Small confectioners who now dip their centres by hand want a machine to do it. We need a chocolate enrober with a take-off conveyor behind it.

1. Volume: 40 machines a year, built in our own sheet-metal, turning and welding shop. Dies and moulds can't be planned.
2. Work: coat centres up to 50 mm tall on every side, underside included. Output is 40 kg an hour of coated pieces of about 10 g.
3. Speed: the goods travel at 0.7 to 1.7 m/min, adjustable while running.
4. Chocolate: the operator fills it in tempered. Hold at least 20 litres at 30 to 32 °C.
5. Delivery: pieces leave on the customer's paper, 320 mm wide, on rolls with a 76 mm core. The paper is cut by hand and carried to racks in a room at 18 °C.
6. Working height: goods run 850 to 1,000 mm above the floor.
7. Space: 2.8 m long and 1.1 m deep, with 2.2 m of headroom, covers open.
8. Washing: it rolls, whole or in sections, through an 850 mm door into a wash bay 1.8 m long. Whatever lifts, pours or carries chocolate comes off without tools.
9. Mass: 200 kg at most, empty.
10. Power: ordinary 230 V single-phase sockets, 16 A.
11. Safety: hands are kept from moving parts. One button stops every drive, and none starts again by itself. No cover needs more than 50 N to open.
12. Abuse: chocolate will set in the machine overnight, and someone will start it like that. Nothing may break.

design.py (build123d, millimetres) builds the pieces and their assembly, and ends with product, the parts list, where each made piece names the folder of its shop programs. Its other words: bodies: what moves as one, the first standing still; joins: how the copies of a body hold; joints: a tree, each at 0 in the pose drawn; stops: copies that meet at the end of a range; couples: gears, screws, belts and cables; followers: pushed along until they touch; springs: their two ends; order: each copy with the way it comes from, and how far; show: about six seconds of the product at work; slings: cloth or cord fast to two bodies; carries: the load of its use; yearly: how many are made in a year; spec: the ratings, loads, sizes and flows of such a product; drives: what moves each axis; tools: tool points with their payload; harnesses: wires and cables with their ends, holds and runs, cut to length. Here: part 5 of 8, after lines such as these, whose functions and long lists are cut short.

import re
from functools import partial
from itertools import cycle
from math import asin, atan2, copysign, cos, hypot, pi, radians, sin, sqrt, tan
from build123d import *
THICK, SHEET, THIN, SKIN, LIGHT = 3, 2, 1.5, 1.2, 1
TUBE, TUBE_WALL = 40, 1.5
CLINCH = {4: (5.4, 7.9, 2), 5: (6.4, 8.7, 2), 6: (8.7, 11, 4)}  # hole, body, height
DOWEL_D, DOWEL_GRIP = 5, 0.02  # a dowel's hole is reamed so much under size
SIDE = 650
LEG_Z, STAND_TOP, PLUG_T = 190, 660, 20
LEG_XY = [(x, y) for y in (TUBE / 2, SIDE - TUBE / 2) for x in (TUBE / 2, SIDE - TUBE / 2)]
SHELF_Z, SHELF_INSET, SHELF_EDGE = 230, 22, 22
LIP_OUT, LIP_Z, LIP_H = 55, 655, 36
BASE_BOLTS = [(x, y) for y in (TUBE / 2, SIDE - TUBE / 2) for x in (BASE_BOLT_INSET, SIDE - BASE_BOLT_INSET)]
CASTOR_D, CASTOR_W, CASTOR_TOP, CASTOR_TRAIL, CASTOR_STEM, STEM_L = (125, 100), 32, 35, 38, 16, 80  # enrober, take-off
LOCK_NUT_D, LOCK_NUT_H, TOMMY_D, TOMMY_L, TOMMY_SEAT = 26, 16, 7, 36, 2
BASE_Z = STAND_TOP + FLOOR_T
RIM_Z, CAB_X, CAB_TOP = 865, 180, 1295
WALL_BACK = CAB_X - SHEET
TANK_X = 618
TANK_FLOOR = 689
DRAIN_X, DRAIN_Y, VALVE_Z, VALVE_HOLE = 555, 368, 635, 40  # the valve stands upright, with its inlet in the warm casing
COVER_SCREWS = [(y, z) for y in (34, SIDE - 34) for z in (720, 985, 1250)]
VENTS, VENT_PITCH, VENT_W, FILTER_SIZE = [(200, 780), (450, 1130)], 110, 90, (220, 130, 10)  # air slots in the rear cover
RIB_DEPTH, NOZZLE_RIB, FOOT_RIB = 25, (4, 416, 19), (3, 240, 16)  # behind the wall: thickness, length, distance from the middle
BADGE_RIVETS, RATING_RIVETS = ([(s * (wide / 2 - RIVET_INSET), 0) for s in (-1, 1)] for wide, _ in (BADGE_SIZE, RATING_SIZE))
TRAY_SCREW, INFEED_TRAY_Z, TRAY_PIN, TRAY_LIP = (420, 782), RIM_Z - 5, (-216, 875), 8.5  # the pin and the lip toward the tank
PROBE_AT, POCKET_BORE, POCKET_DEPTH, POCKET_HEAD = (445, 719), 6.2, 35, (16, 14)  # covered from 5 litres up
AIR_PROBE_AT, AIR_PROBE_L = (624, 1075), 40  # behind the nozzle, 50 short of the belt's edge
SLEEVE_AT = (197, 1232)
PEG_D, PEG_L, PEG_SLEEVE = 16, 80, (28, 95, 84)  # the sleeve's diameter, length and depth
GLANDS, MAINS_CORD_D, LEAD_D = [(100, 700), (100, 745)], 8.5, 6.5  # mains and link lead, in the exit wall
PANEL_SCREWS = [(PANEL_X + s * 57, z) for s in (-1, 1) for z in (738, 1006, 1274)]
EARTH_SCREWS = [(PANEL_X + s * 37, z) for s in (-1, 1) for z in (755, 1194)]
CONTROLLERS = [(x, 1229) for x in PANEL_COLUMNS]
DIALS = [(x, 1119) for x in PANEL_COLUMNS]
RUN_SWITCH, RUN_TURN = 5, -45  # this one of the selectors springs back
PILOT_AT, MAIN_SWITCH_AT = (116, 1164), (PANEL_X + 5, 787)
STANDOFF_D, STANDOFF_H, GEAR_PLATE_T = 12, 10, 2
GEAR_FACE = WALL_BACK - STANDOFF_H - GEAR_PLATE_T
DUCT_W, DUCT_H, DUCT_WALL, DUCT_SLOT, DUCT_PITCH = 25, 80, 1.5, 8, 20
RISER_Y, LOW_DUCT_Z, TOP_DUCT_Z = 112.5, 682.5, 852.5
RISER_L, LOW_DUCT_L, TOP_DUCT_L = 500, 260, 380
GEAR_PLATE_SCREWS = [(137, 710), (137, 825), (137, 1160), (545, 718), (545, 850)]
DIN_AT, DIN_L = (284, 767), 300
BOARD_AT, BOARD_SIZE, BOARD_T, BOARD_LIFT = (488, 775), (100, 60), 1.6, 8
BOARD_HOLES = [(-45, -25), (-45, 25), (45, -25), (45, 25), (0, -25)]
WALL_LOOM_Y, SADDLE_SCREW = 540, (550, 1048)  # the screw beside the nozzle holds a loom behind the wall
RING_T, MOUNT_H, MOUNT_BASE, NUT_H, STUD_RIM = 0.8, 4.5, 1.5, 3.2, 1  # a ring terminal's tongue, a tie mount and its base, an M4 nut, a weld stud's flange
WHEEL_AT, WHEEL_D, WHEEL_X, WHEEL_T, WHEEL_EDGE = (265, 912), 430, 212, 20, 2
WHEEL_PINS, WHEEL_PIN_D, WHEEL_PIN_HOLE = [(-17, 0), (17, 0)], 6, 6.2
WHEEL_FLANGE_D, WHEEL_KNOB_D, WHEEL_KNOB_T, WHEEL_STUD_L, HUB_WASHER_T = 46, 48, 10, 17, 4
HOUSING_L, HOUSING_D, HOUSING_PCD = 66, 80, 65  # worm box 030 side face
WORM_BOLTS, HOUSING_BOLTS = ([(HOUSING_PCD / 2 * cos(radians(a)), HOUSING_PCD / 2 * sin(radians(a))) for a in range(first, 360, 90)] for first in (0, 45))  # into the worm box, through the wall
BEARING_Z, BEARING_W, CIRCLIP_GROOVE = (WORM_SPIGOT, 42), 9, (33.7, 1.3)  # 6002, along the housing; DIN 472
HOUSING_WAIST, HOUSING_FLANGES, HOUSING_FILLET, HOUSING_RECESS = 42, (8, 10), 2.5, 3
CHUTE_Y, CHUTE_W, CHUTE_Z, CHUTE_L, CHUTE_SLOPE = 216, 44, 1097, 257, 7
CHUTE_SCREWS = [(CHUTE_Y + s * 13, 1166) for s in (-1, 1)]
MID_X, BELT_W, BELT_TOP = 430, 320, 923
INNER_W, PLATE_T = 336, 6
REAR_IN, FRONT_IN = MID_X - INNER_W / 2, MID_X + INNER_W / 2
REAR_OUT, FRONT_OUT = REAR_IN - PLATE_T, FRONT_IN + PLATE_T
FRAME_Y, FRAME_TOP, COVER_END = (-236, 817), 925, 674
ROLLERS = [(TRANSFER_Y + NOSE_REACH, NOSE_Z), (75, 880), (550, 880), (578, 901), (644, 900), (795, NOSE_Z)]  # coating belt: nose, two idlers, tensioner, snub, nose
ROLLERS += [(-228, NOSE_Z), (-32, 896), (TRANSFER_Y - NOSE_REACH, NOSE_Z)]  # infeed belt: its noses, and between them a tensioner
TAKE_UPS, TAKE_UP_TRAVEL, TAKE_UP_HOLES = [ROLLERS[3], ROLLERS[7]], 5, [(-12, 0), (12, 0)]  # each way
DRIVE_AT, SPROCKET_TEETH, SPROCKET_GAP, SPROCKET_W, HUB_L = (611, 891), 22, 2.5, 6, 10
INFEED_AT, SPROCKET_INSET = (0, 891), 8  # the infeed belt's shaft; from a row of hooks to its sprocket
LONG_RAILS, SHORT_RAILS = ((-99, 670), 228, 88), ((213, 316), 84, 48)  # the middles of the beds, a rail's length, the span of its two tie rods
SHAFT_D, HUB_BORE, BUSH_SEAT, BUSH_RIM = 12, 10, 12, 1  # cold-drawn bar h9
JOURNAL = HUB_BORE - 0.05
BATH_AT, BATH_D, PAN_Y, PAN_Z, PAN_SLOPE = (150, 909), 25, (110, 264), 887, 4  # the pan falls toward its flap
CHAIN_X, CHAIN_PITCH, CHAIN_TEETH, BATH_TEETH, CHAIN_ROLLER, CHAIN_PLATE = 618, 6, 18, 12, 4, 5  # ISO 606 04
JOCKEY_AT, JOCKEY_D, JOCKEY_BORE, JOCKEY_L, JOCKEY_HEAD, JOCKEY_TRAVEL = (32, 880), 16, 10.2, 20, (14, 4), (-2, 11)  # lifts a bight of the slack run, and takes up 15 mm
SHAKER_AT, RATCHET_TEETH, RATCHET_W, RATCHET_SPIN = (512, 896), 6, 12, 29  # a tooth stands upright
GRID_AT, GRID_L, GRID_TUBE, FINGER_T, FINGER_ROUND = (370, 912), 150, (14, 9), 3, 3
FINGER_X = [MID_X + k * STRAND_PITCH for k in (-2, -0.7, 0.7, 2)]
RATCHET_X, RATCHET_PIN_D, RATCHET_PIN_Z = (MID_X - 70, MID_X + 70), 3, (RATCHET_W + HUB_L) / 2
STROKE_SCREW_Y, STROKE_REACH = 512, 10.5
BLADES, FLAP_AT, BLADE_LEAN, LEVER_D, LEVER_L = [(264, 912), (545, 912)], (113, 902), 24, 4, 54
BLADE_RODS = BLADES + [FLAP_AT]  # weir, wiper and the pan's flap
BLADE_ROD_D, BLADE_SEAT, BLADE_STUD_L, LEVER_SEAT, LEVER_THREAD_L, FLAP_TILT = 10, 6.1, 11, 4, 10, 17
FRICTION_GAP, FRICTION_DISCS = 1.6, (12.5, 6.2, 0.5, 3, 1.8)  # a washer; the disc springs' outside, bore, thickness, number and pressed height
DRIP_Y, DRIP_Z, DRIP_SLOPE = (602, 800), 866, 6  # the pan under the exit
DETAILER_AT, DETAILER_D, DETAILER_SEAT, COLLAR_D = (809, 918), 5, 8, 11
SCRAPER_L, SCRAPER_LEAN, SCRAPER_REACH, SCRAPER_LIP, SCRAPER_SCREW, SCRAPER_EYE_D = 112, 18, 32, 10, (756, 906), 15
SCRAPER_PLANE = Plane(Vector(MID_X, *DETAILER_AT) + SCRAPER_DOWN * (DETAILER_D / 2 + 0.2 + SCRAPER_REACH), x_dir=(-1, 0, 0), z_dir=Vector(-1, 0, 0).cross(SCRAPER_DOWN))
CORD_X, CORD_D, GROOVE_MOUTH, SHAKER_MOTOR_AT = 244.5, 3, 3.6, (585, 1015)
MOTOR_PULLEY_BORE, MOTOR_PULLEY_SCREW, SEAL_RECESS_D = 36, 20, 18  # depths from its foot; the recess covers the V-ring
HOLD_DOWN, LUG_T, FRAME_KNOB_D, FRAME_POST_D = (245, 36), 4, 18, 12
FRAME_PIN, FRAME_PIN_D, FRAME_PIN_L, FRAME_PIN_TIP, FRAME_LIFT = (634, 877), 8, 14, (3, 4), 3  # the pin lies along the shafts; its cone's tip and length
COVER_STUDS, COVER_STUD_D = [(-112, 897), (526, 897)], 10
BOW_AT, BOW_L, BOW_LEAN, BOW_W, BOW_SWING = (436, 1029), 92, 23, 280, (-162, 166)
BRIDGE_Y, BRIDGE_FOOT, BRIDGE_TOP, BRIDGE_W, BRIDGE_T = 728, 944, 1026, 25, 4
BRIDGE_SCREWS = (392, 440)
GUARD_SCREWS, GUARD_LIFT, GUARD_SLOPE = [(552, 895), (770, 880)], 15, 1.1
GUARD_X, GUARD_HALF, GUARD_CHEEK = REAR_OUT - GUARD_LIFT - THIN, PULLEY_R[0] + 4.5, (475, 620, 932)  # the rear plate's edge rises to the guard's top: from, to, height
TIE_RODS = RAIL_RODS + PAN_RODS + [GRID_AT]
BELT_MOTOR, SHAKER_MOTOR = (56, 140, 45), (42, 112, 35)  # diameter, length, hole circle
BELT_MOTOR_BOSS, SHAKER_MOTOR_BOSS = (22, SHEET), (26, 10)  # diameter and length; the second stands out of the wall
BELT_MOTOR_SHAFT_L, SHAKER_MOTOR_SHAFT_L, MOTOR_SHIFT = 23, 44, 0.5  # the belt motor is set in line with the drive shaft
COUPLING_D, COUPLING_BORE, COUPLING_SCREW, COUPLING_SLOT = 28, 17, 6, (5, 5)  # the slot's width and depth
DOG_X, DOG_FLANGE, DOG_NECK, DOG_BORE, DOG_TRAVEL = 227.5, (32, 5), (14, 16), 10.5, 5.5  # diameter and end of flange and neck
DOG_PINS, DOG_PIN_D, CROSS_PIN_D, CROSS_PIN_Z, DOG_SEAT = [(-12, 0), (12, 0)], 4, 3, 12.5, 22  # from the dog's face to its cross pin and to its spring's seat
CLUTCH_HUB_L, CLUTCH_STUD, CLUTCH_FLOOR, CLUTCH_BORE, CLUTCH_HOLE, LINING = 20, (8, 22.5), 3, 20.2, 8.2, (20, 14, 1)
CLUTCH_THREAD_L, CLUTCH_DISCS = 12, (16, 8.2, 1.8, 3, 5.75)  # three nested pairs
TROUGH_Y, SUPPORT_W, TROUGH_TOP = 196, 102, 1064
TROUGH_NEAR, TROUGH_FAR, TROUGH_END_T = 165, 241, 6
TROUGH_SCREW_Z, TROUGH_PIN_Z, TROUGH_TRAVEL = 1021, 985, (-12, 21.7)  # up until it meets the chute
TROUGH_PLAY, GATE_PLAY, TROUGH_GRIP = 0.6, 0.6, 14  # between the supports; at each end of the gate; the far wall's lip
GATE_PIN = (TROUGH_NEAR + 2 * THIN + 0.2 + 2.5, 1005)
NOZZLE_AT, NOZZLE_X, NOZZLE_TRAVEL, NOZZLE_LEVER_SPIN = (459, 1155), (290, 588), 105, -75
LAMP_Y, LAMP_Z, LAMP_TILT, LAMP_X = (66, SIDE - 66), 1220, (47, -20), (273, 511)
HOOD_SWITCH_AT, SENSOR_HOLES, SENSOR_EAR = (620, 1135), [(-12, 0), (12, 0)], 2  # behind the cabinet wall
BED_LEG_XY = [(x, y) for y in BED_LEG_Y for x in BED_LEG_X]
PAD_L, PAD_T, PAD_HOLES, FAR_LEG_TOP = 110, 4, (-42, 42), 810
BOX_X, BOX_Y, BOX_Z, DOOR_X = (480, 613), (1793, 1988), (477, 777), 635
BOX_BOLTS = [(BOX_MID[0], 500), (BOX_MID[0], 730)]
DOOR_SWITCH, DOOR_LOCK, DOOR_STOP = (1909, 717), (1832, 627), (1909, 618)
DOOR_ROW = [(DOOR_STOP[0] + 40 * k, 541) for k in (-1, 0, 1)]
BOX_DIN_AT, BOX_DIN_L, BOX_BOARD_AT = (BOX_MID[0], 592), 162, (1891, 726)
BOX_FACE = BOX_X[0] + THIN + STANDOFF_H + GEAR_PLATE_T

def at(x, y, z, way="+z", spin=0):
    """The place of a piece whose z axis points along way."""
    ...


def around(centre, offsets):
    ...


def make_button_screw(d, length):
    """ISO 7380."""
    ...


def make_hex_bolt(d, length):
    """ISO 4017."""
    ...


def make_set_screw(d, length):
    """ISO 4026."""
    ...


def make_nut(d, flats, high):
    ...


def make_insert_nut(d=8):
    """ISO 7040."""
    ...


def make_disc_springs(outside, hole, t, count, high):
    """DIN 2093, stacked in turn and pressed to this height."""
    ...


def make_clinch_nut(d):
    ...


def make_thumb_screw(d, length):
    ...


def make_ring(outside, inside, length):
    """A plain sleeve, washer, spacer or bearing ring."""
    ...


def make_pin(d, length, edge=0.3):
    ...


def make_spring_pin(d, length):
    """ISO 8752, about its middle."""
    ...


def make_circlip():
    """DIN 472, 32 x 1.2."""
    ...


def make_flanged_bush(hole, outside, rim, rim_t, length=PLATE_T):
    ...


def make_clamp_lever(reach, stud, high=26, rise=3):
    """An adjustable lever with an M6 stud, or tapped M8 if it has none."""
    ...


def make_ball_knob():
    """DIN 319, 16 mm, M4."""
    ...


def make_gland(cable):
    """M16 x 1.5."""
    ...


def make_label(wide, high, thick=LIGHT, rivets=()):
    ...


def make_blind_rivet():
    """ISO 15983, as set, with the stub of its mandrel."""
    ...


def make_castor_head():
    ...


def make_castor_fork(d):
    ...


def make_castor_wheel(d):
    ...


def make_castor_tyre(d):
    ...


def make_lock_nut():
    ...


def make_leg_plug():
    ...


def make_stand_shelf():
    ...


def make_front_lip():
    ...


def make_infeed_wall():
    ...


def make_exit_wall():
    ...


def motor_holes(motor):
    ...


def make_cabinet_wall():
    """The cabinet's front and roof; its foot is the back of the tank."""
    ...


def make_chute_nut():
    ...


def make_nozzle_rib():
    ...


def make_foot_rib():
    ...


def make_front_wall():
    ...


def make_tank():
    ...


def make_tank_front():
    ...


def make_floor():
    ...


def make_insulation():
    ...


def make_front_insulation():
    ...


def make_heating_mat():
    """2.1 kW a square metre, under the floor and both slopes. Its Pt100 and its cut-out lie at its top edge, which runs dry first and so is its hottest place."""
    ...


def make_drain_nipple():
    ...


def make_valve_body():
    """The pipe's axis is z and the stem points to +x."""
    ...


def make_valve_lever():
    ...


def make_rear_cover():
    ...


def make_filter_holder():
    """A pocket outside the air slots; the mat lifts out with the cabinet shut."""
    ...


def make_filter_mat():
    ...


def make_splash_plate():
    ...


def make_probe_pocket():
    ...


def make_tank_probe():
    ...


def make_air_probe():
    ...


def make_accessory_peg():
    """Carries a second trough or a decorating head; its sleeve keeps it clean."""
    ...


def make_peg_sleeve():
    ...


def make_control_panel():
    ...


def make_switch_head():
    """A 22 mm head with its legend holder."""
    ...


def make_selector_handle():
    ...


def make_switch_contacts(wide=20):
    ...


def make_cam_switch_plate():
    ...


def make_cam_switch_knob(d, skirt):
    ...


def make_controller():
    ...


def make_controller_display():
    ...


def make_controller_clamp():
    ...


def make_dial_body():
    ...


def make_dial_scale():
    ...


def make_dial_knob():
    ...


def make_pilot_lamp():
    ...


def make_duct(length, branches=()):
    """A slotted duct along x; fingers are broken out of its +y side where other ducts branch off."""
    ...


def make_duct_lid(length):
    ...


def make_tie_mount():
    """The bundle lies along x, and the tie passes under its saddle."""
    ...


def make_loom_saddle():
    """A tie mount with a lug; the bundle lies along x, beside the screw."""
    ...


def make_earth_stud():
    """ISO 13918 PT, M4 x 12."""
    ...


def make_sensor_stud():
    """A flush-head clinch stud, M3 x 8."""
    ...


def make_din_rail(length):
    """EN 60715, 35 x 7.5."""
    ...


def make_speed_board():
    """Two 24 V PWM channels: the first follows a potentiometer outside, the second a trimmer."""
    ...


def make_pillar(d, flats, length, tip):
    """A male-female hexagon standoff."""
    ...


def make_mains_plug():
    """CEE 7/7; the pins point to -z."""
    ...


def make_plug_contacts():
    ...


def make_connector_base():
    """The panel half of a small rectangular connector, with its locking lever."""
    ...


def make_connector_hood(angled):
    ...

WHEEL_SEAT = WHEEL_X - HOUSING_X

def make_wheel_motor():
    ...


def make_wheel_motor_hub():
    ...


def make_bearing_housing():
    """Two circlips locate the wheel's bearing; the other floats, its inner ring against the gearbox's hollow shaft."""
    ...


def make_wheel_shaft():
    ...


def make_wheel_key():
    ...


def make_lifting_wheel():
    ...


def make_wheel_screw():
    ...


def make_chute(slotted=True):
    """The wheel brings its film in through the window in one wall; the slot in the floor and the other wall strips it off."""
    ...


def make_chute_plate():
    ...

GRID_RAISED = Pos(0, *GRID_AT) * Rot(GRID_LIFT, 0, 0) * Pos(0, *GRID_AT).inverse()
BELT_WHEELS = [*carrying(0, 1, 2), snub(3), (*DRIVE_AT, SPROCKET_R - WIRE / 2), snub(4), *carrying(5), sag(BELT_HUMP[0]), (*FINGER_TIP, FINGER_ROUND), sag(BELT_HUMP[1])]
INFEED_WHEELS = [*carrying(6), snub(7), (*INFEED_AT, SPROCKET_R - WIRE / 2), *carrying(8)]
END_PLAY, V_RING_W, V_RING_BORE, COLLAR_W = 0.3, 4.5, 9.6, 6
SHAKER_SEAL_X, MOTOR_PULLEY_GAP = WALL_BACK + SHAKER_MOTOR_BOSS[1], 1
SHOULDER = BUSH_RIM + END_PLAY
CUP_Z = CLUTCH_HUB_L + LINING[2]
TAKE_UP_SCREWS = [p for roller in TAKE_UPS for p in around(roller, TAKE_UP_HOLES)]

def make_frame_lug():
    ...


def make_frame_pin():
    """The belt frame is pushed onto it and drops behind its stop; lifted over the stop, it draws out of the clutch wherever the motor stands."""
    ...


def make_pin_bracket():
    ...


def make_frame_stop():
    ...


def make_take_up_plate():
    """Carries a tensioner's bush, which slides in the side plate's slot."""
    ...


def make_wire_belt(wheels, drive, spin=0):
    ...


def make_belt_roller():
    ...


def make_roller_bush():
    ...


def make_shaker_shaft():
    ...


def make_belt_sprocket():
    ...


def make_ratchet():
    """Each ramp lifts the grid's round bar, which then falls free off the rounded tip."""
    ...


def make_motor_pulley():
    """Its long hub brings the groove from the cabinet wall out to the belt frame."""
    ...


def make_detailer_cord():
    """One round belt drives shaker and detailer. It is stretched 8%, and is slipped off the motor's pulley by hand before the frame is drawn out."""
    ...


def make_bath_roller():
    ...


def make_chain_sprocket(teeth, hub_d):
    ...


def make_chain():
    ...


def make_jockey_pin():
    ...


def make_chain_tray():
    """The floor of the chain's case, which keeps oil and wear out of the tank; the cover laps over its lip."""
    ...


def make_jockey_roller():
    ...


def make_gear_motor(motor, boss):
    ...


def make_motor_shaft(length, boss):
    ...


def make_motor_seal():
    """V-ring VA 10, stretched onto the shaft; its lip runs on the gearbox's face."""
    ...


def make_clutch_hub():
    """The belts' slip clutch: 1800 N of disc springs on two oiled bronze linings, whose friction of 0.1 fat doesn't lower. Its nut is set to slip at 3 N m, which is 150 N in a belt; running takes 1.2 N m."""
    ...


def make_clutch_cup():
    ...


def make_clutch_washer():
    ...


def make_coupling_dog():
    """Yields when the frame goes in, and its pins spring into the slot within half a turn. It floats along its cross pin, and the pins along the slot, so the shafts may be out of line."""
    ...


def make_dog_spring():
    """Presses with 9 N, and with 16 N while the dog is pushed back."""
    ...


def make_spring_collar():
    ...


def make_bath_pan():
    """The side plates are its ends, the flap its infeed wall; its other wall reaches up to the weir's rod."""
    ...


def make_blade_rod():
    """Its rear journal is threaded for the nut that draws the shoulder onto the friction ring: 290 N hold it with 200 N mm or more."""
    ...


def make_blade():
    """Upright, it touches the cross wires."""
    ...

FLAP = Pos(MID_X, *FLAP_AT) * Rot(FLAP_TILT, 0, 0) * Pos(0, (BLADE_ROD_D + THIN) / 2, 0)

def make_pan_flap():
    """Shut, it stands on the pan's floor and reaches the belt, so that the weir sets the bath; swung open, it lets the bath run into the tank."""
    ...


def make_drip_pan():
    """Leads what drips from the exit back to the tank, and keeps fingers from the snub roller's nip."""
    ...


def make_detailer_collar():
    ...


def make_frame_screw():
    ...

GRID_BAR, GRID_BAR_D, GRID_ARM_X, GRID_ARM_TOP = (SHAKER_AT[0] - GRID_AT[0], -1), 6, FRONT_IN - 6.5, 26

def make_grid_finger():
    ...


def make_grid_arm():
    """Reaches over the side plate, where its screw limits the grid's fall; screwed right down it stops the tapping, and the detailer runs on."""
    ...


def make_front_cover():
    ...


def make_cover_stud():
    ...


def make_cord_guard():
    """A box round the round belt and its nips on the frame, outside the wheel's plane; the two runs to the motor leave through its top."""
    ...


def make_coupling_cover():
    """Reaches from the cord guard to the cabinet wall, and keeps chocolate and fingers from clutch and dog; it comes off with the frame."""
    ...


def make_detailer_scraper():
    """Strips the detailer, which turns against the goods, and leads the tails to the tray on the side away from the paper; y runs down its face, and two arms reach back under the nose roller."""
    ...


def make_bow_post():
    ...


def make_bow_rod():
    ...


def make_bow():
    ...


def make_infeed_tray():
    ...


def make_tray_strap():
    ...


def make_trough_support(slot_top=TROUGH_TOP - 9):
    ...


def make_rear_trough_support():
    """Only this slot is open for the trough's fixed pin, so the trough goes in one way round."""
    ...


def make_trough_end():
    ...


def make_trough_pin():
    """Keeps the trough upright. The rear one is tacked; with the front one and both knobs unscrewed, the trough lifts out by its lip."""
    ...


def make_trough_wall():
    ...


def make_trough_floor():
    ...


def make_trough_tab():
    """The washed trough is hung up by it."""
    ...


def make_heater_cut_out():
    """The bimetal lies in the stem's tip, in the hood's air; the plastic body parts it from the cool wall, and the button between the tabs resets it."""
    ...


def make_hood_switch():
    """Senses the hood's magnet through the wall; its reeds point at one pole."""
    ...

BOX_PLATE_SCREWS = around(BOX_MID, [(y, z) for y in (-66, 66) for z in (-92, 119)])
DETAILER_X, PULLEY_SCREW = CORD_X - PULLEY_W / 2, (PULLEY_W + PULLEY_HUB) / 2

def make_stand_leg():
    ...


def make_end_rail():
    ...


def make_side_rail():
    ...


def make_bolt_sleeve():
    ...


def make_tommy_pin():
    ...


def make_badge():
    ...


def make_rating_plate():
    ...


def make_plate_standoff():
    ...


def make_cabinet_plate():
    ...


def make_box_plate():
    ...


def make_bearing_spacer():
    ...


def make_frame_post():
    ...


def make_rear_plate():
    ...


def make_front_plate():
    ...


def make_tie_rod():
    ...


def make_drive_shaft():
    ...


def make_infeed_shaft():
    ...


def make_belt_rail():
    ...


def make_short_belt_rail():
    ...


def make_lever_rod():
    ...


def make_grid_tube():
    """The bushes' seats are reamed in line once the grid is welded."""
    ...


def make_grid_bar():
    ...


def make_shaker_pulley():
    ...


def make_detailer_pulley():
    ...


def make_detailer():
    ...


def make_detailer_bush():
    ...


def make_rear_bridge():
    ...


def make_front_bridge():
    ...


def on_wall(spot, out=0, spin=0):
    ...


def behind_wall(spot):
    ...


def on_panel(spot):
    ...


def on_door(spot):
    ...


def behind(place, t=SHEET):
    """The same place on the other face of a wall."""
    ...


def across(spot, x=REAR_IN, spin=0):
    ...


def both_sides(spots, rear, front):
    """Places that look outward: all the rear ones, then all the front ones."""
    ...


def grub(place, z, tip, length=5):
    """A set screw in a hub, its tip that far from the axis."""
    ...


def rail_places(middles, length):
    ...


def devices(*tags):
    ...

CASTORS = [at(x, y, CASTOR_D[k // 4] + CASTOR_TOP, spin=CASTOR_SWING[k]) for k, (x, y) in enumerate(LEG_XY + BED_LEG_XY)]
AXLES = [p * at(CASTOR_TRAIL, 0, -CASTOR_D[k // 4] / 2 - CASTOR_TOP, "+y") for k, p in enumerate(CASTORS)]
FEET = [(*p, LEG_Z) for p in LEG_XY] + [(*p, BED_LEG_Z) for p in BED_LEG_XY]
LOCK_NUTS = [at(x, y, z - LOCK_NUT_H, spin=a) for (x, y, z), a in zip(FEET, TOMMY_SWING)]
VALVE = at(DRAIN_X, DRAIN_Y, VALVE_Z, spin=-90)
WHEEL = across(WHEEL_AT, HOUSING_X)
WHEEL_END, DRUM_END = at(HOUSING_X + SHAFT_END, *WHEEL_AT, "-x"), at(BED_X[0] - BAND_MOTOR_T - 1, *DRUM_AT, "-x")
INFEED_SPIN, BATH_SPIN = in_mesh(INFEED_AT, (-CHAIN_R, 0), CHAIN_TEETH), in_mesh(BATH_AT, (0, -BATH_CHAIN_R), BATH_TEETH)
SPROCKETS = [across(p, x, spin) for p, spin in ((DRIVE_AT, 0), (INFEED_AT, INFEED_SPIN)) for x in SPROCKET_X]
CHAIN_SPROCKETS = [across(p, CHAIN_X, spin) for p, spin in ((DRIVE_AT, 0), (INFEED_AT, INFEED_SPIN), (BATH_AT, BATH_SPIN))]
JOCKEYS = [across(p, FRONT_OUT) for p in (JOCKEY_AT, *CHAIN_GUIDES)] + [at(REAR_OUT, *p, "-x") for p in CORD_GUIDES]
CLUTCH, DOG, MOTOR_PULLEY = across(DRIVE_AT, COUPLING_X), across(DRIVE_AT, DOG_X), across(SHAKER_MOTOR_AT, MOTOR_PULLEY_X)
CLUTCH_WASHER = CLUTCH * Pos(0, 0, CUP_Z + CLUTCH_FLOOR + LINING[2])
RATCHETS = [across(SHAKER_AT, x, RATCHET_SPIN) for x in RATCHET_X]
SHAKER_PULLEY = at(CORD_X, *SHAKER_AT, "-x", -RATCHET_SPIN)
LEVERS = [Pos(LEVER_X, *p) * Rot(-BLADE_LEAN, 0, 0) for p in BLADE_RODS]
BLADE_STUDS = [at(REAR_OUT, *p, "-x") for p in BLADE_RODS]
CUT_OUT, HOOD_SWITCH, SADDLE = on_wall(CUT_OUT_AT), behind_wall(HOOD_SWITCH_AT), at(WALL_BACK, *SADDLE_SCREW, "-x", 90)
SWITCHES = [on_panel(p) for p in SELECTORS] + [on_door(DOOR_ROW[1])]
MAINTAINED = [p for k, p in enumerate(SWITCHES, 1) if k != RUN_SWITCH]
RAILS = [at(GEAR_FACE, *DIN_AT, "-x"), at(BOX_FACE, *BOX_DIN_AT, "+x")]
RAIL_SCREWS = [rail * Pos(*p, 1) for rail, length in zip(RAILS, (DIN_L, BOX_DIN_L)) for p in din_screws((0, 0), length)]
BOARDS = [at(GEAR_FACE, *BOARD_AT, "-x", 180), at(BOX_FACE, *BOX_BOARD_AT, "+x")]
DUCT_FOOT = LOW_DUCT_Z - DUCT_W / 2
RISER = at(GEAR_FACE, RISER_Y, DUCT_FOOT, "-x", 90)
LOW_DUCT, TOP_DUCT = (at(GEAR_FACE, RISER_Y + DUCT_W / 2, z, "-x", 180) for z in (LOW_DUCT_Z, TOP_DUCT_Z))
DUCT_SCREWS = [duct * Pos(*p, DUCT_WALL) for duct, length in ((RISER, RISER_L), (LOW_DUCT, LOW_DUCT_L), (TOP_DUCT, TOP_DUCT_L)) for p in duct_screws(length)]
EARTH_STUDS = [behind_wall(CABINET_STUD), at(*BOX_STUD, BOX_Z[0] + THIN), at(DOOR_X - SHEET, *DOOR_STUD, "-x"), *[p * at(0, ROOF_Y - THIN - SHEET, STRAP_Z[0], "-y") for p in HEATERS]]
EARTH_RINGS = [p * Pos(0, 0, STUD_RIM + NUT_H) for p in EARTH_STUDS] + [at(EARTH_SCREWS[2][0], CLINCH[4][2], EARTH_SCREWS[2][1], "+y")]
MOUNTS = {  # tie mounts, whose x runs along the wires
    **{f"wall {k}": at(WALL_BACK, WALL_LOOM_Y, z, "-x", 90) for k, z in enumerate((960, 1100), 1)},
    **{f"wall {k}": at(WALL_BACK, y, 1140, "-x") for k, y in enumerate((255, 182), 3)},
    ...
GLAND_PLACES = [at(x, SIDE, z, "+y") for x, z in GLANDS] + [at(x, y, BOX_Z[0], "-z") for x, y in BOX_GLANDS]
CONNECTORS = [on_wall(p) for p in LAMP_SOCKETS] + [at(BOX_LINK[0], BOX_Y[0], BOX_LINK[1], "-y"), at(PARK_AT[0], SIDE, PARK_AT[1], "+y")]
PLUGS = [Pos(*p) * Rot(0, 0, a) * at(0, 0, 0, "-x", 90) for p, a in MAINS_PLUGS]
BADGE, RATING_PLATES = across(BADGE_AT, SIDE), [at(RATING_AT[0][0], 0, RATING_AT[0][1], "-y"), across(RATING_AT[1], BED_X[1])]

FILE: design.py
if __name__ == "__main__":
    screw = {size: make_button_screw(*size) for size in [(3, 6), (4, 6), (4, 8), (4, 10), (4, 16), (5, 8), (5, 10), (5, 12), (5, 16), (5, 20), (6, 12), (6, 16)]}
    thumb = {size: make_thumb_screw(*size) for size in [(4, 8), (4, 20), (4, 25), (5, 10), (6, 10), (6, 12), (6, 30)]}
    clinch = {d: make_clinch_nut(d) for d in CLINCH}
    castor_head, (fork, small_fork) = make_castor_head(), map(make_castor_fork, CASTOR_D)
    lock_nut, switch_head, selector_handle, contacts = make_lock_nut(), make_switch_head(), make_selector_handle(), make_switch_contacts()
    belt_sprocket, belt_roller, roller_bush, set_screw, small_nut = make_belt_sprocket(), make_belt_roller(), make_roller_bush(), make_set_screw(4, 5), make_nut(4, 7, NUT_H)
    tie_mount, gland_nut = make_tie_mount(), make_nut(16, 19, 3)

    assembly = Compound(children=[
        *[p * castor_head for p in CASTORS[:4]],  # Castor head
        *[p * fork for p in CASTORS[:4]],  # Castor fork
        *[p * make_castor_wheel(CASTOR_D[0]) for p in AXLES[:4]],  # Castor wheel
        *[p * make_castor_tyre(CASTOR_D[0]) for p in AXLES[:4]],  # Castor tyre
        *[p * castor_head for p in CASTORS[4:]],  # Small castor head
        *[p * small_fork for p in CASTORS[4:]],  # Small castor fork
        *[p * make_castor_wheel(CASTOR_D[1]) for p in AXLES[4:]],  # Small castor wheel
        *[p * make_castor_tyre(CASTOR_D[1]) for p in AXLES[4:]],  # Small castor tyre
        *[p * lock_nut for p in LOCK_NUTS],  # Lock nut
        *[p * at(LOCK_NUT_D / 2 - TOMMY_SEAT, 0, LOCK_NUT_H / 2, "+x") * make_tommy_pin() for p in LOCK_NUTS],  # Tommy pin
        *[Pos(*p) * make_leg_plug() for p in FEET + [(*p, FAR_LEG_TOP - PLUG_T) for p in BED_LEG_XY[2:]]],  # Leg plug
        *[Pos(*p, LEG_Z + PLUG_T) * make_stand_leg() for p in LEG_XY],  # Stand leg
        *[at(x, y, STAND_TOP - TUBE / 2, way) * make_end_rail() for x, y, way in ((0, TUBE / 2, "+x"), (SIDE, SIDE - TUBE / 2, "-x"))],  # End rail
        *[at(x, y, STAND_TOP - TUBE / 2, way) * make_side_rail() for x, y, way in ((TUBE / 2, SIDE, "-y"), (SIDE - TUBE / 2, 0, "+y"))],  # Side rail
        *[p * make_bolt_sleeve() for p in [Pos(*p, STAND_TOP - TUBE) for p in BASE_BOLTS] + [across(p, BOX_X[0] - TUBE) for p in BOX_BOLTS]],  # Bolt sleeve
        Pos(SIDE / 2, SIDE / 2, SHELF_Z) * make_stand_shelf(),  # Stand shelf-1
        Pos(SIDE, SIDE / 2, LIP_Z) * make_front_lip(),  # Front lip-1

        Pos(0, 0, STAND_TOP) * make_floor(),  # Floor-1
        Pos(0, 0, BASE_Z) * make_insulation(),  # Insulation-1
        Pos(TANK_X + SHEET, 0, 0) * make_front_insulation(),  # Front insulation-1
        make_infeed_wall(),  # Infeed wall-1
        make_exit_wall(),  # Exit wall-1
        make_cabinet_wall(),  # Cabinet wall-1
        make_tank(),  # Tank-1
        make_tank_front(),  # Tank front-1
        make_front_wall(),  # Front wall-1
        make_splash_plate(),  # Splash plate-1
        *[Pos(WALL_BACK, NOZZLE_AT[0] + s * NOZZLE_RIB[2], CAB_TOP - SHEET) * make_nozzle_rib() for s in (-1, 1)],  # Nozzle rib
        *[Pos(WALL_BACK, y + s * FOOT_RIB[2], CAB_TOP - SHEET) * make_foot_rib() for y in LAMP_Y for s in (-1, 1)],  # Foot rib
        *[Pos(*p, BASE_Z + SHEET) * clinch[6] for p in BASE_BOLTS],  # Base nut
        *[at(*p, STAND_TOP - TUBE, "-z") * make_hex_bolt(6, 50) for p in BASE_BOLTS],  # Base bolt
        Pos(DRAIN_X, DRAIN_Y, TANK_FLOOR - SHEET / 2) * make_drain_nipple(),  # Drain nipple-1
        VALVE * make_valve_body(),  # Valve body-1
        VALVE * make_valve_lever(),  # Valve lever-1
        make_heating_mat(),  # Heating mat-1
        on_wall(PROBE_AT, -SHEET) * make_probe_pocket(),  # Probe pocket-1
        on_wall(PROBE_AT, -SHEET) * make_tank_probe(),  # Tank probe-1
        on_wall(AIR_PROBE_AT) * make_air_probe(),  # Air probe-1
        on_wall(SLEEVE_AT) * make_accessory_peg(),  # Accessory peg-1
        on_wall(SLEEVE_AT) * make_peg_sleeve(),  # Peg sleeve-1
        grub(on_wall(SLEEVE_AT), 18, (PEG_D - 0.1) / 2, 8) * thumb[4, 8],  # Sleeve screw-1
        BADGE * make_badge(),  # Badge-1
        *[p * make_rating_plate() for p in RATING_PLATES],  # Rating plate
        *[p * make_blind_rivet() for p in [BADGE * Pos(*q, THIN) for q in BADGE_RIVETS] + [plate * Pos(*q, LIGHT) for plate in RATING_PLATES for q in RATING_RIVETS]],  # Plate rivet
        make_rear_cover(),  # Rear cover-1
        *[at(-SKIN, *p, "-x") * make_filter_holder() for p in VENTS],  # Filter holder
        *[at(-SKIN, *p, "-x") * make_filter_mat() for p in VENTS],  # Filter mat

        make_control_panel(),  # Control panel-1
        *[at(x, y, z, "+y") * clinch[4] for y, spots in ((SHEET, PANEL_SCREWS), (0, EARTH_SCREWS)) for x, z in spots],  # Panel nut
        *[across(p, SHEET) * clinch[4] for p in COVER_SCREWS],  # Panel nut
        *[on_panel(p) * screw[4, 8] for p in PANEL_SCREWS],  # Panel screw
        *[at(-SKIN, *p, "-x") * screw[4, 8] for p in COVER_SCREWS],  # Panel screw
        *[on_panel(p) * screw[4, 10] for p in EARTH_SCREWS],  # Earth screw
        *[on_panel(p) * make_controller() for p in CONTROLLERS],  # Controller
        *[on_panel(p) * Pos(0, 0, 9) * make_controller_display() for p in CONTROLLERS],  # Controller display
        *[on_panel(p) * make_controller_clamp() for p in CONTROLLERS],  # Controller clamp
        *[p * switch_head for p in MAINTAINED],  # Selector head
        *[p * selector_handle for p in MAINTAINED],  # Selector handle
        SWITCHES[RUN_SWITCH - 1] * switch_head,  # Run head-1
        SWITCHES[RUN_SWITCH - 1] * selector_handle,  # Run handle-1
        *[p * contacts for p in SWITCHES + [on_door(DOOR_ROW[0]), on_door(DOOR_STOP)]],  # Contact block
        *[p * Pos(0, 25, 4) * make_label(26, 17) for p in SWITCHES + [on_door(p) for p in DOOR_ROW[::2]]],  # Legend
        *[on_panel(p) * make_dial_body() for p in DIALS],  # Dial body
        *[on_panel(p) * make_dial_scale() for p in DIALS],  # Dial scale
        *[on_panel(p) * make_dial_knob() for p in DIALS],  # Dial knob
        *[on_panel(p) * Pos(0, 0, 25) * make_pin(19, 1) for p in DIALS],  # Dial cap
        on_panel(PILOT_AT) * make_pilot_lamp(),  # Pilot lamp-1
        behind(on_panel(PILOT_AT)) * make_nut(8, 10, 2.5),  # Lamp nut-1
        on_panel(MAIN_SWITCH_AT) * make_cam_switch_plate(),  # Main switch plate-1
        on_panel(MAIN_SWITCH_AT) * make_cam_switch_knob(44, 12),  # Main switch knob-1
        *[p * make_switch_contacts(40) for p in (on_panel(MAIN_SWITCH_AT), on_door(DOOR_SWITCH))],  # Switch body
        *[p * make_plate_standoff() for p in [behind_wall(p) for p in GEAR_PLATE_SCREWS] + [across(p, BOX_X[0] + THIN) for p in BOX_PLATE_SCREWS]],  # Plate standoff
        Pos(GEAR_FACE, 0, 0) * make_cabinet_plate(),  # Cabinet plate-1
        Pos(BOX_FACE - GEAR_PLATE_T, 0, 0) * make_box_plate(),  # Box plate-1
        *[p * screw[5, 10] for p in [at(GEAR_FACE, *p, "-x") for p in GEAR_PLATE_SCREWS] + [across(p, BOX_FACE) for p in BOX_PLATE_SCREWS]],  # Plate screw
        *[behind(p, t + GEAR_PLATE_T) * clinch[4] for t, places in ((1, RAIL_SCREWS[:2]), (DUCT_WALL, DUCT_SCREWS), (1, RAIL_SCREWS[2:])) for p in places],  # Plate nut
        RAILS[0] * make_din_rail(DIN_L),  # Cabinet rail-1
        RAILS[1] * make_din_rail(BOX_DIN_L),  # Box rail-1
        *[p * screw[4, 6] for p in RAIL_SCREWS],  # Rail screw
        *devices("G1", "G2"),  # Power supply
        *devices("V1", "V2"),  # Solid state relay
        *devices("K1"),  # Drive contactor
        *devices("K3", "K2"),  # Contactor
        *devices("F5"),  # Fuse terminal
        *devices("F1", "F2", "F3"),  # Breaker
        *devices("X1", "X2"),  # Terminal row
        *devices("N1"),  # Neutral terminals
        *devices("PE1", "PE2"),  # Earth terminals
        RISER * make_duct(RISER_L, [z - DUCT_FOOT for z in (LOW_DUCT_Z, TOP_DUCT_Z)]),  # Riser duct-1
        RISER * make_duct_lid(RISER_L),  # Riser duct lid-1
        LOW_DUCT * make_duct(LOW_DUCT_L),  # Lower duct-1
        LOW_DUCT * make_duct_lid(LOW_DUCT_L),  # Lower duct lid-1
        TOP_DUCT * make_duct(TOP_DUCT_L),  # Upper duct-1
        TOP_DUCT * make_duct_lid(TOP_DUCT_L),  # Upper duct lid-1
        *[p * screw[4, 6] for p in DUCT_SCREWS],  # Rail screw
        *[board * Pos(*p) * make_pillar(3, 5.5, BOARD_LIFT, 5) for board in BOARDS for p in BOARD_HOLES],  # Board spacer
        *[board * Pos(0, 0, BOARD_LIFT) * make_speed_board() for board in BOARDS],  # Speed board
        *[board * Pos(*p, BOARD_LIFT + BOARD_T) * screw[3, 6] for board in BOARDS for p in BOARD_HOLES],  # Board screw
        *[p * make_earth_stud() for p in EARTH_STUDS],  # Earth stud
        *[p * Pos(0, 0, STUD_RIM) * small_nut for p in EARTH_STUDS],  # Earth nut
        *[p * Pos(0, 0, RING_T) * small_nut for p in EARTH_RINGS],  # Earth nut
        *[p * tie_mount for p in MOUNTS.values()],  # Tie mount
        SADDLE * make_loom_saddle(),  # Loom saddle-1
        on_wall(SADDLE_SCREW) * screw[4, 8],  # Panel screw-13
        SADDLE * Pos(0, 0, MOUNT_BASE) * small_nut,  # Earth nut-12
        *[p * make_gland(MAINS_CORD_D) for p in GLAND_PLACES[::2]],  # Gland
        *[p * make_gland(LEAD_D) for p in GLAND_PLACES[1::2]],  # Lead gland
        *[behind(p, t) * gland_nut for p, t in zip([*GLAND_PLACES, on_wall(AIR_PROBE_AT), CUT_OUT], (SHEET, SHEET, THIN, THIN, SHEET, SHEET))],  # Gland nut
        *[p * make_connector_base() for p in CONNECTORS],  # Connector base
        *[behind(p, t) * make_nut(20, 26, 5) for p, t in zip(CONNECTORS, (SHEET, SHEET, THIN, SHEET))],  # Connector nut
        *[p * make_connector_hood(True) for p in CONNECTORS[:2]],  # Heater plug
        CONNECTORS[2] * make_connector_hood(False),  # Link plug-1
        *[p * make_mains_plug() for p in PLUGS],  # Mains plug
        *[p * make_plug_contacts() for p in PLUGS],  # Plug contacts
        CUT_OUT * make_heater_cut_out(),  # Heater cut-out-1
        HOOD_SWITCH * make_hood_switch(),  # Hood switch-1
        *[HOOD_SWITCH * Pos(*hole, -SHEET) * make_sensor_stud() for hole in SENSOR_HOLES],  # Sensor stud
        *[HOOD_SWITCH * Pos(*hole, SENSOR_EAR) * make_nut(3, 5.5, 2.4) for hole in SENSOR_HOLES],  # Sensor nut

        WHEEL * make_wheel_motor(),  # Wheel motor-1
        WHEEL * make_wheel_motor_hub(),  # Wheel motor hub-1
        WHEEL * make_bearing_housing(),  # Bearing housing-1

        *[WHEEL * Pos(*p, HOUSING_FLANGES[0]) * make_hex_bolt(6, 16) for p in WORM_BOLTS],  # Gearbox bolt
        *[on_wall(p) * screw[6, 12] for p in around(WHEEL_AT, HOUSING_BOLTS)],  # Housing screw
        behind_wall(SLEEVE_AT) * screw[6, 12],  # Housing screw-5
        *[WHEEL * Pos(0, 0, z) * make_ring(32, 20.5, BEARING_W) for z in BEARING_Z],  # Bearing outer
        *[WHEEL * Pos(0, 0, z) * make_ring(20.4, 15, BEARING_W) for z in BEARING_Z],  # Bearing inner
        WHEEL * Pos(0, 0, BEARING_Z[0] + BEARING_W) * make_bearing_spacer(),  # Bearing spacer-1
        WHEEL * Pos(0, 0, BEARING_Z[1] + BEARING_W) * make_circlip(),  # Circlip-1
        WHEEL * at(0, 0, BEARING_Z[1], "-z") * make_circlip(),  # Circlip-2
        WHEEL * Pos(0, 0, HOUSING_L - 7) * make_ring(35, 20, 7),  # Shaft seal-1
        WHEEL * make_wheel_shaft(),  # Wheel shaft-1
        WHEEL * make_wheel_key(),  # Wheel key-1
        WHEEL_END * make_ring(23, 8.4, HUB_WASHER_T),  # Hub washer-1
        WHEEL_END * Pos(0, 0, HUB_WASHER_T) * make_insert_nut(),  # Hub lock nut-1
        *[WHEEL * Pos(*p, WHEEL_SEAT - 8) * make_pin(WHEEL_PIN_D, 24) for p in WHEEL_PINS],  # Wheel pin
        WHEEL * Pos(0, 0, WHEEL_SEAT) * make_lifting_wheel(),  # Lifting wheel-1
        WHEEL * Pos(0, 0, WHEEL_SEAT + WHEEL_T) * make_wheel_screw(),  # Wheel screw-1
        Pos(CAB_X + THICK, CHUTE_Y, CHUTE_Z) * make_chute(),  # Chute-1
        on_wall((CHUTE_Y, CHUTE_Z)) * make_chute_plate(),  # Chute plate-1
        *[on_wall(p) * make_chute_nut() for p in CHUTE_SCREWS],  # Chute nut
        *[on_wall(p, THICK) * thumb[5, 10] for p in CHUTE_SCREWS],  # Chute screw

        on_wall(DRIVE_AT, -SHEET) * make_gear_motor(BELT_MOTOR, BELT_MOTOR_BOSS),  # Belt motor-1
        on_wall(DRIVE_AT, -SHEET) * make_motor_shaft(BELT_MOTOR_SHAFT_L, BELT_MOTOR_BOSS),  # Belt motor shaft-1
        on_wall(SHAKER_MOTOR_AT, -SHEET) * make_gear_motor(SHAKER_MOTOR, SHAKER_MOTOR_BOSS),  # Shaker motor-1
        on_wall(SHAKER_MOTOR_AT, -SHEET) * make_motor_shaft(SHAKER_MOTOR_SHAFT_L, SHAKER_MOTOR_BOSS),  # Shaker motor shaft-1
        *[on_wall(p) * screw[4, 10] for p in around(DRIVE_AT, motor_holes(BELT_MOTOR)) + around(SHAKER_MOTOR_AT, motor_holes(SHAKER_MOTOR))],  # Motor screw
        *[p * make_motor_seal() for p in (on_wall(DRIVE_AT), across(SHAKER_MOTOR_AT, SHAKER_SEAL_X))],  # Motor seal
        CLUTCH * make_clutch_hub(),  # Clutch hub-1
        *[CLUTCH * Pos(0, 0, z) * make_ring(*LINING) for z in (CLUTCH_HUB_L, CUP_Z + CLUTCH_FLOOR)],  # Clutch lining
        CLUTCH * Pos(0, 0, CUP_Z) * make_clutch_cup(),  # Clutch cup-1
        CLUTCH_WASHER * make_clutch_washer(),  # Clutch washer-1
        CLUTCH_WASHER * Pos(0, 0, SHEET) * make_disc_springs(*CLUTCH_DISCS),  # Clutch spring-1
        CLUTCH_WASHER * Pos(0, 0, SHEET + CLUTCH_DISCS[-1]) * make_insert_nut(),  # Hub lock nut-2
        grub(CLUTCH, COUPLING_BORE / 2, 4.5, 8) * make_set_screw(COUPLING_SCREW, 8),  # Coupling screw-1
        DOG * make_coupling_dog(),  # Coupling dog-1
        *[DOG * Pos(*pin, -DOG_FLANGE[1]) * make_pin(DOG_PIN_D, 10) for pin in DOG_PINS],  # Dog pin
        DOG * at(0, 0, CROSS_PIN_Z, "+y") * make_spring_pin(CROSS_PIN_D, DOG_NECK[0]),  # Cross pin-1
        DOG * Pos(0, 0, DOG_FLANGE[1]) * make_dog_spring(),  # Dog spring-1
        DOG * Pos(0, 0, DOG_SEAT) * make_spring_collar(),  # Spring collar-1
        MOTOR_PULLEY * make_motor_pulley(),  # Motor pulley-1
        Pos(*HOLD_DOWN, RIM_Z) * make_frame_post(),  # Frame post-1
        across(FRAME_PIN, REAR_OUT - PLATE_T) * make_pin_bracket(),  # Pin bracket-1
        across(FRAME_PIN, REAR_OUT - PLATE_T) * make_frame_pin(),  # Frame pin-1
        Pos(FRONT_OUT + END_PLAY, FRAME_PIN[0], RIM_Z) * make_frame_stop(),  # Frame stop-1
        Pos(*HOLD_DOWN, FRAME_TOP) * make_frame_screw(),  # Frame screw-1
        Pos(REAR_OUT, 0, 0) * make_rear_plate(),  # Rear plate-1
        Pos(FRONT_IN, 0, 0) * make_front_plate(),  # Front plate-1
        Pos(*HOLD_DOWN, FRAME_TOP - LUG_T) * make_frame_lug(),  # Frame lug-1
        *[across(p) * make_tie_rod() for p in TIE_RODS],  # Tie rod
        *[p * screw[5, 16] for p in both_sides(TIE_RODS, REAR_OUT, FRONT_OUT)],  # Tie screw
        *[p * make_belt_rail() for p in rail_places(*LONG_RAILS[:2])],  # Belt rail
        *[p * make_short_belt_rail() for p in rail_places(*SHORT_RAILS[:2])],  # Short belt rail
        *[across(p, MID_X) * belt_roller for p in ROLLERS],  # Belt roller
        *[p * roller_bush for p in both_sides(ROLLERS, FRONT_IN, REAR_IN)],  # Roller bush
        *[p * make_take_up_plate() for p in both_sides(TAKE_UPS, REAR_OUT, FRONT_OUT)],  # Take-up plate
        *[p * screw[5, 8] for p in both_sides(TAKE_UP_SCREWS, REAR_OUT - THICK, FRONT_OUT + THICK)],  # Take-up screw
        *[p * make_flanged_bush(HUB_BORE, BUSH_SEAT + 0.04, 18, BUSH_RIM) for p in both_sides([DRIVE_AT, SHAKER_AT, BATH_AT, INFEED_AT], FRONT_IN, REAR_IN)],  # Shaft bush
        Pos(MID_X, 0, 0) * make_wire_belt(BELT_WHEELS, DRIVE_AT),  # Wire belt-1
        Pos(MID_X, 0, 0) * make_wire_belt(INFEED_WHEELS, INFEED_AT, INFEED_SPIN),  # Infeed belt-1
        across(DRIVE_AT) * make_drive_shaft(),  # Drive shaft-1
        across(INFEED_AT, spin=INFEED_SPIN) * make_infeed_shaft(),  # Infeed shaft-1
        *[p * belt_sprocket for p in SPROCKETS],  # Belt sprocket
        *[grub(p, 8, 5.5) * set_screw for p in SPROCKETS],  # Sprocket screw
        *[p * make_chain_sprocket(CHAIN_TEETH, 22) for p in CHAIN_SPROCKETS[:2]],  # Chain sprocket
        CHAIN_SPROCKETS[2] * make_chain_sprocket(BATH_TEETH, 17),  # Bath sprocket-1
        *[grub(p, -7.3, 4.5) * set_screw for p in CHAIN_SPROCKETS],  # Sprocket screw
        Pos(CHAIN_X, 0, 0) * make_chain(),  # Chain-1
        *[p * make_jockey_pin() for p in JOCKEYS],  # Jockey pin
        *[p * Pos(0, 0, END_PLAY) * make_jockey_roller() for p in JOCKEYS],  # Jockey roller
        JOCKEYS[0] * Pos(0, 0, JOCKEY_L + JOCKEY_HEAD[1]) * make_hex_bolt(5, 35),  # Jockey bolt-1
        behind(JOCKEYS[0], PLATE_T) * make_nut(5, 8, 4.7),  # Jockey nut-1
        *[p * Pos(0, 0, JOCKEY_L + JOCKEY_HEAD[1]) * make_hex_bolt(5, 30) for p in JOCKEYS[1:]],  # Guide bolt
        make_chain_tray(),  # Chain tray-1
        across(BATH_AT, spin=BATH_SPIN) * make_bath_roller(),  # Bath roller-1
        Pos(MID_X, 0, 0) * make_bath_pan(),  # Bath pan-1
        FLAP * make_pan_flap(),  # Pan flap-1
        Pos(MID_X, DRIP_Y[0], DRIP_Z) * Rot(DRIP_SLOPE, 0, 0) * make_drip_pan(),  # Drip pan-1
        *[p * Pos(0, 0, -LEVER_SEAT) * make_lever_rod() for p in LEVERS],  # Lever rod
        *[p * Pos(0, 0, LEVER_L) * make_ball_knob() for p in LEVERS],  # Ball knob
        *[across(p) * make_blade_rod() for p in BLADE_RODS],  # Blade rod
        *[Pos(MID_X, y, z + BLADE_ROD_D / 2) * make_blade() for y, z in BLADES],  # Blade
        *[across(p) * make_ring(12, 6.4, FRICTION_GAP) for p in BLADE_RODS],  # Friction ring
        *[p * make_ring(12, 6.4, FRICTION_GAP) for p in BLADE_STUDS],  # Friction washer
        *[p * Pos(0, 0, FRICTION_GAP) * make_disc_springs(*FRICTION_DISCS) for p in BLADE_STUDS],  # Friction spring
        *[p * Pos(0, 0, FRICTION_GAP + FRICTION_DISCS[-1]) * make_insert_nut(6) for p in BLADE_STUDS],  # Friction nut
        across(SHAKER_AT, spin=RATCHET_SPIN) * make_shaker_shaft(),  # Shaker shaft-1
        *[p * make_ratchet() for p in RATCHETS],  # Ratchet
        *[p * at(0, 0, RATCHET_PIN_Z, "+x") * make_spring_pin(RATCHET_PIN_D, 20) for p in RATCHETS],  # Ratchet pin
        GRID_RAISED * across(GRID_AT, MID_X) * make_grid_tube(),  # Grid tube-1
        *[p * roller_bush for p in both_sides([GRID_AT], REAR_IN + SHOULDER, FRONT_IN - SHOULDER)],  # Roller bush
        *[GRID_RAISED * across(GRID_AT, x - FINGER_T / 2) * make_grid_finger() for x in FINGER_X],  # Grid finger
        GRID_RAISED * across(GRID_AT, GRID_ARM_X) * make_grid_arm(),  # Grid arm-1
        GRID_RAISED * across(*around(GRID_AT, [GRID_BAR]), FINGER_X[0] - 5) * make_grid_bar(),  # Grid bar-1
        GRID_RAISED * Pos(GRID_ARM_X + STROKE_REACH, STROKE_SCREW_Y, FRAME_TOP + 20.3) * thumb[4, 20],  # Stroke screw-1
        GRID_RAISED * Pos(GRID_ARM_X + STROKE_REACH, STROKE_SCREW_Y, GRID_AT[1] + GRID_ARM_TOP) * make_nut(4, 7, 2.2),  # Stroke nut-1
        SHAKER_PULLEY * make_shaker_pulley(),  # Shaker pulley-1
        *[p * set_screw for p in (grub(SHAKER_PULLEY, -PULLEY_SCREW, 4.5), grub(DOG, DOG_SEAT + COLLAR_W / 2, JOURNAL / 2), grub(MOTOR_PULLEY, MOTOR_PULLEY_SCREW, 4.5))],  # Hub screw
        across(DETAILER_AT, DETAILER_X) * make_detailer(),  # Detailer-1
        at(CORD_X, *DETAILER_AT, "-x") * make_detailer_pulley(),  # Detailer pulley-1
        across(DETAILER_AT, FRONT_OUT + 1.8) * make_detailer_collar(),  # Detailer collar-1
        *[grub(across(DETAILER_AT, x), 0, DETAILER_D / 2, 3) * make_set_screw(3, 3) for x in (CORD_X + PULLEY_SCREW, FRONT_OUT + 4.8)],  # Detailer screw
        *[p * make_detailer_bush() for p in both_sides([DETAILER_AT], REAR_OUT, FRONT_OUT)],  # Detailer bush
        Pos(CORD_X, 0, 0) * make_detailer_cord(),  # Detailer belt-1
        make_cord_guard(),  # Cord guard-1
        make_coupling_cover(),  # Coupling cover-1
        *[at(REAR_OUT, *p, "-x") * make_pillar(4, 7, GUARD_LIFT, PLATE_T) for p in GUARD_SCREWS],  # Guard pillar
        *[at(GUARD_X, *p, "-x") * screw[4, 6] for p in GUARD_SCREWS],  # Guard screw
        SCRAPER_PLANE.location * make_detailer_scraper(),  # Detailer scraper-1
        *[p * clinch[5] for p in both_sides([SCRAPER_SCREW], FRONT_IN - THIN, REAR_IN + THIN)],  # Scraper nut
        at(REAR_OUT, *SCRAPER_SCREW, "-x") * screw[5, 10],  # Scraper screw-1
        make_front_cover(),  # Front cover-1
        *[across(p, FRONT_OUT) * make_cover_stud() for p in COVER_STUDS],  # Cover stud
        *[p * thumb[5, 10] for p in [across(p, SIDE) for p in COVER_STUDS] + [across(SCRAPER_SCREW, FRONT_OUT)]],  # Cover knob
        across(BOW_AT, FRONT_IN) * make_bow_post(),  # Bow post-1
        across(BOW_AT, spin=-BOW_LEAN) * make_bow_rod(),  # Bow rod-1
        across(BOW_AT, MID_X, -BOW_LEAN) * make_bow(),  # Bow-1
        across(BOW_AT, FRONT_OUT, -92) * make_clamp_lever(63, 16),  # Bow lever-1
        Pos(0, BRIDGE_Y, 0) * make_rear_bridge(),  # Rear bridge-1
        Pos(0, BRIDGE_Y, 0) * make_front_bridge(),  # Front bridge-1
        *[p * thumb[5, 10] for p in both_sides([(BRIDGE_Y, BRIDGE_FOOT)], REAR_OUT - BRIDGE_T, FRONT_OUT + BRIDGE_T)],  # Bridge knob
        *[Pos(x, BRIDGE_Y, BRIDGE_TOP) * thumb[4, 8] for x in BRIDGE_SCREWS],  # Bridge screw
        make_infeed_tray(),  # Infeed tray-1
        at(TRAY_SCREW[0], 0, TRAY_SCREW[1], "-y") * make_tray_strap(),  # Tray strap-1
        *[p * Pos(0, 0, -12) * make_pin(DOWEL_D, 12) for p in both_sides([TRAY_PIN], REAR_OUT, FRONT_OUT)],  # Tray pin
        at(TRAY_SCREW[0], SHEET, TRAY_SCREW[1], "+y") * clinch[5],  # Tray nut-1
        at(TRAY_SCREW[0], -THIN, TRAY_SCREW[1], "-y") * thumb[5, 10],  # Tray knob-1
        Pos(REAR_IN - THICK - TROUGH_PLAY, TROUGH_Y, 0) * make_rear_trough_support(),  # Rear trough support-1
        Pos(FRONT_IN, TROUGH_Y, 0) * make_trough_support(),  # Trough support-1
        *[Pos(x, 0, 0) * make_trough_end() for x in (REAR_IN, FRONT_IN - TROUGH_END_T)],  # Trough end
        Pos(MID_X, 0, 0) * make_trough_wall(),  # Trough wall-1
        Pos(MID_X, 0, 0) * make_trough_floor(),  # Trough floor-1
        across((TROUGH_Y, TROUGH_TOP), FRONT_IN - 4.5) * make_trough_tab(),  # Trough tab-1
        *[p * make_trough_pin() for p in both_sides([(TROUGH_Y, TROUGH_PIN_Z)], REAR_IN, FRONT_IN)],  # Trough pin
        *[p * Pos(0, 0, -6) * make_pin(DOWEL_D, 12) for p in both_sides([GATE_PIN], REAR_IN + TROUGH_END_T + 0.5, FRONT_IN - TROUGH_END_T - 0.5)],  # Gate pin
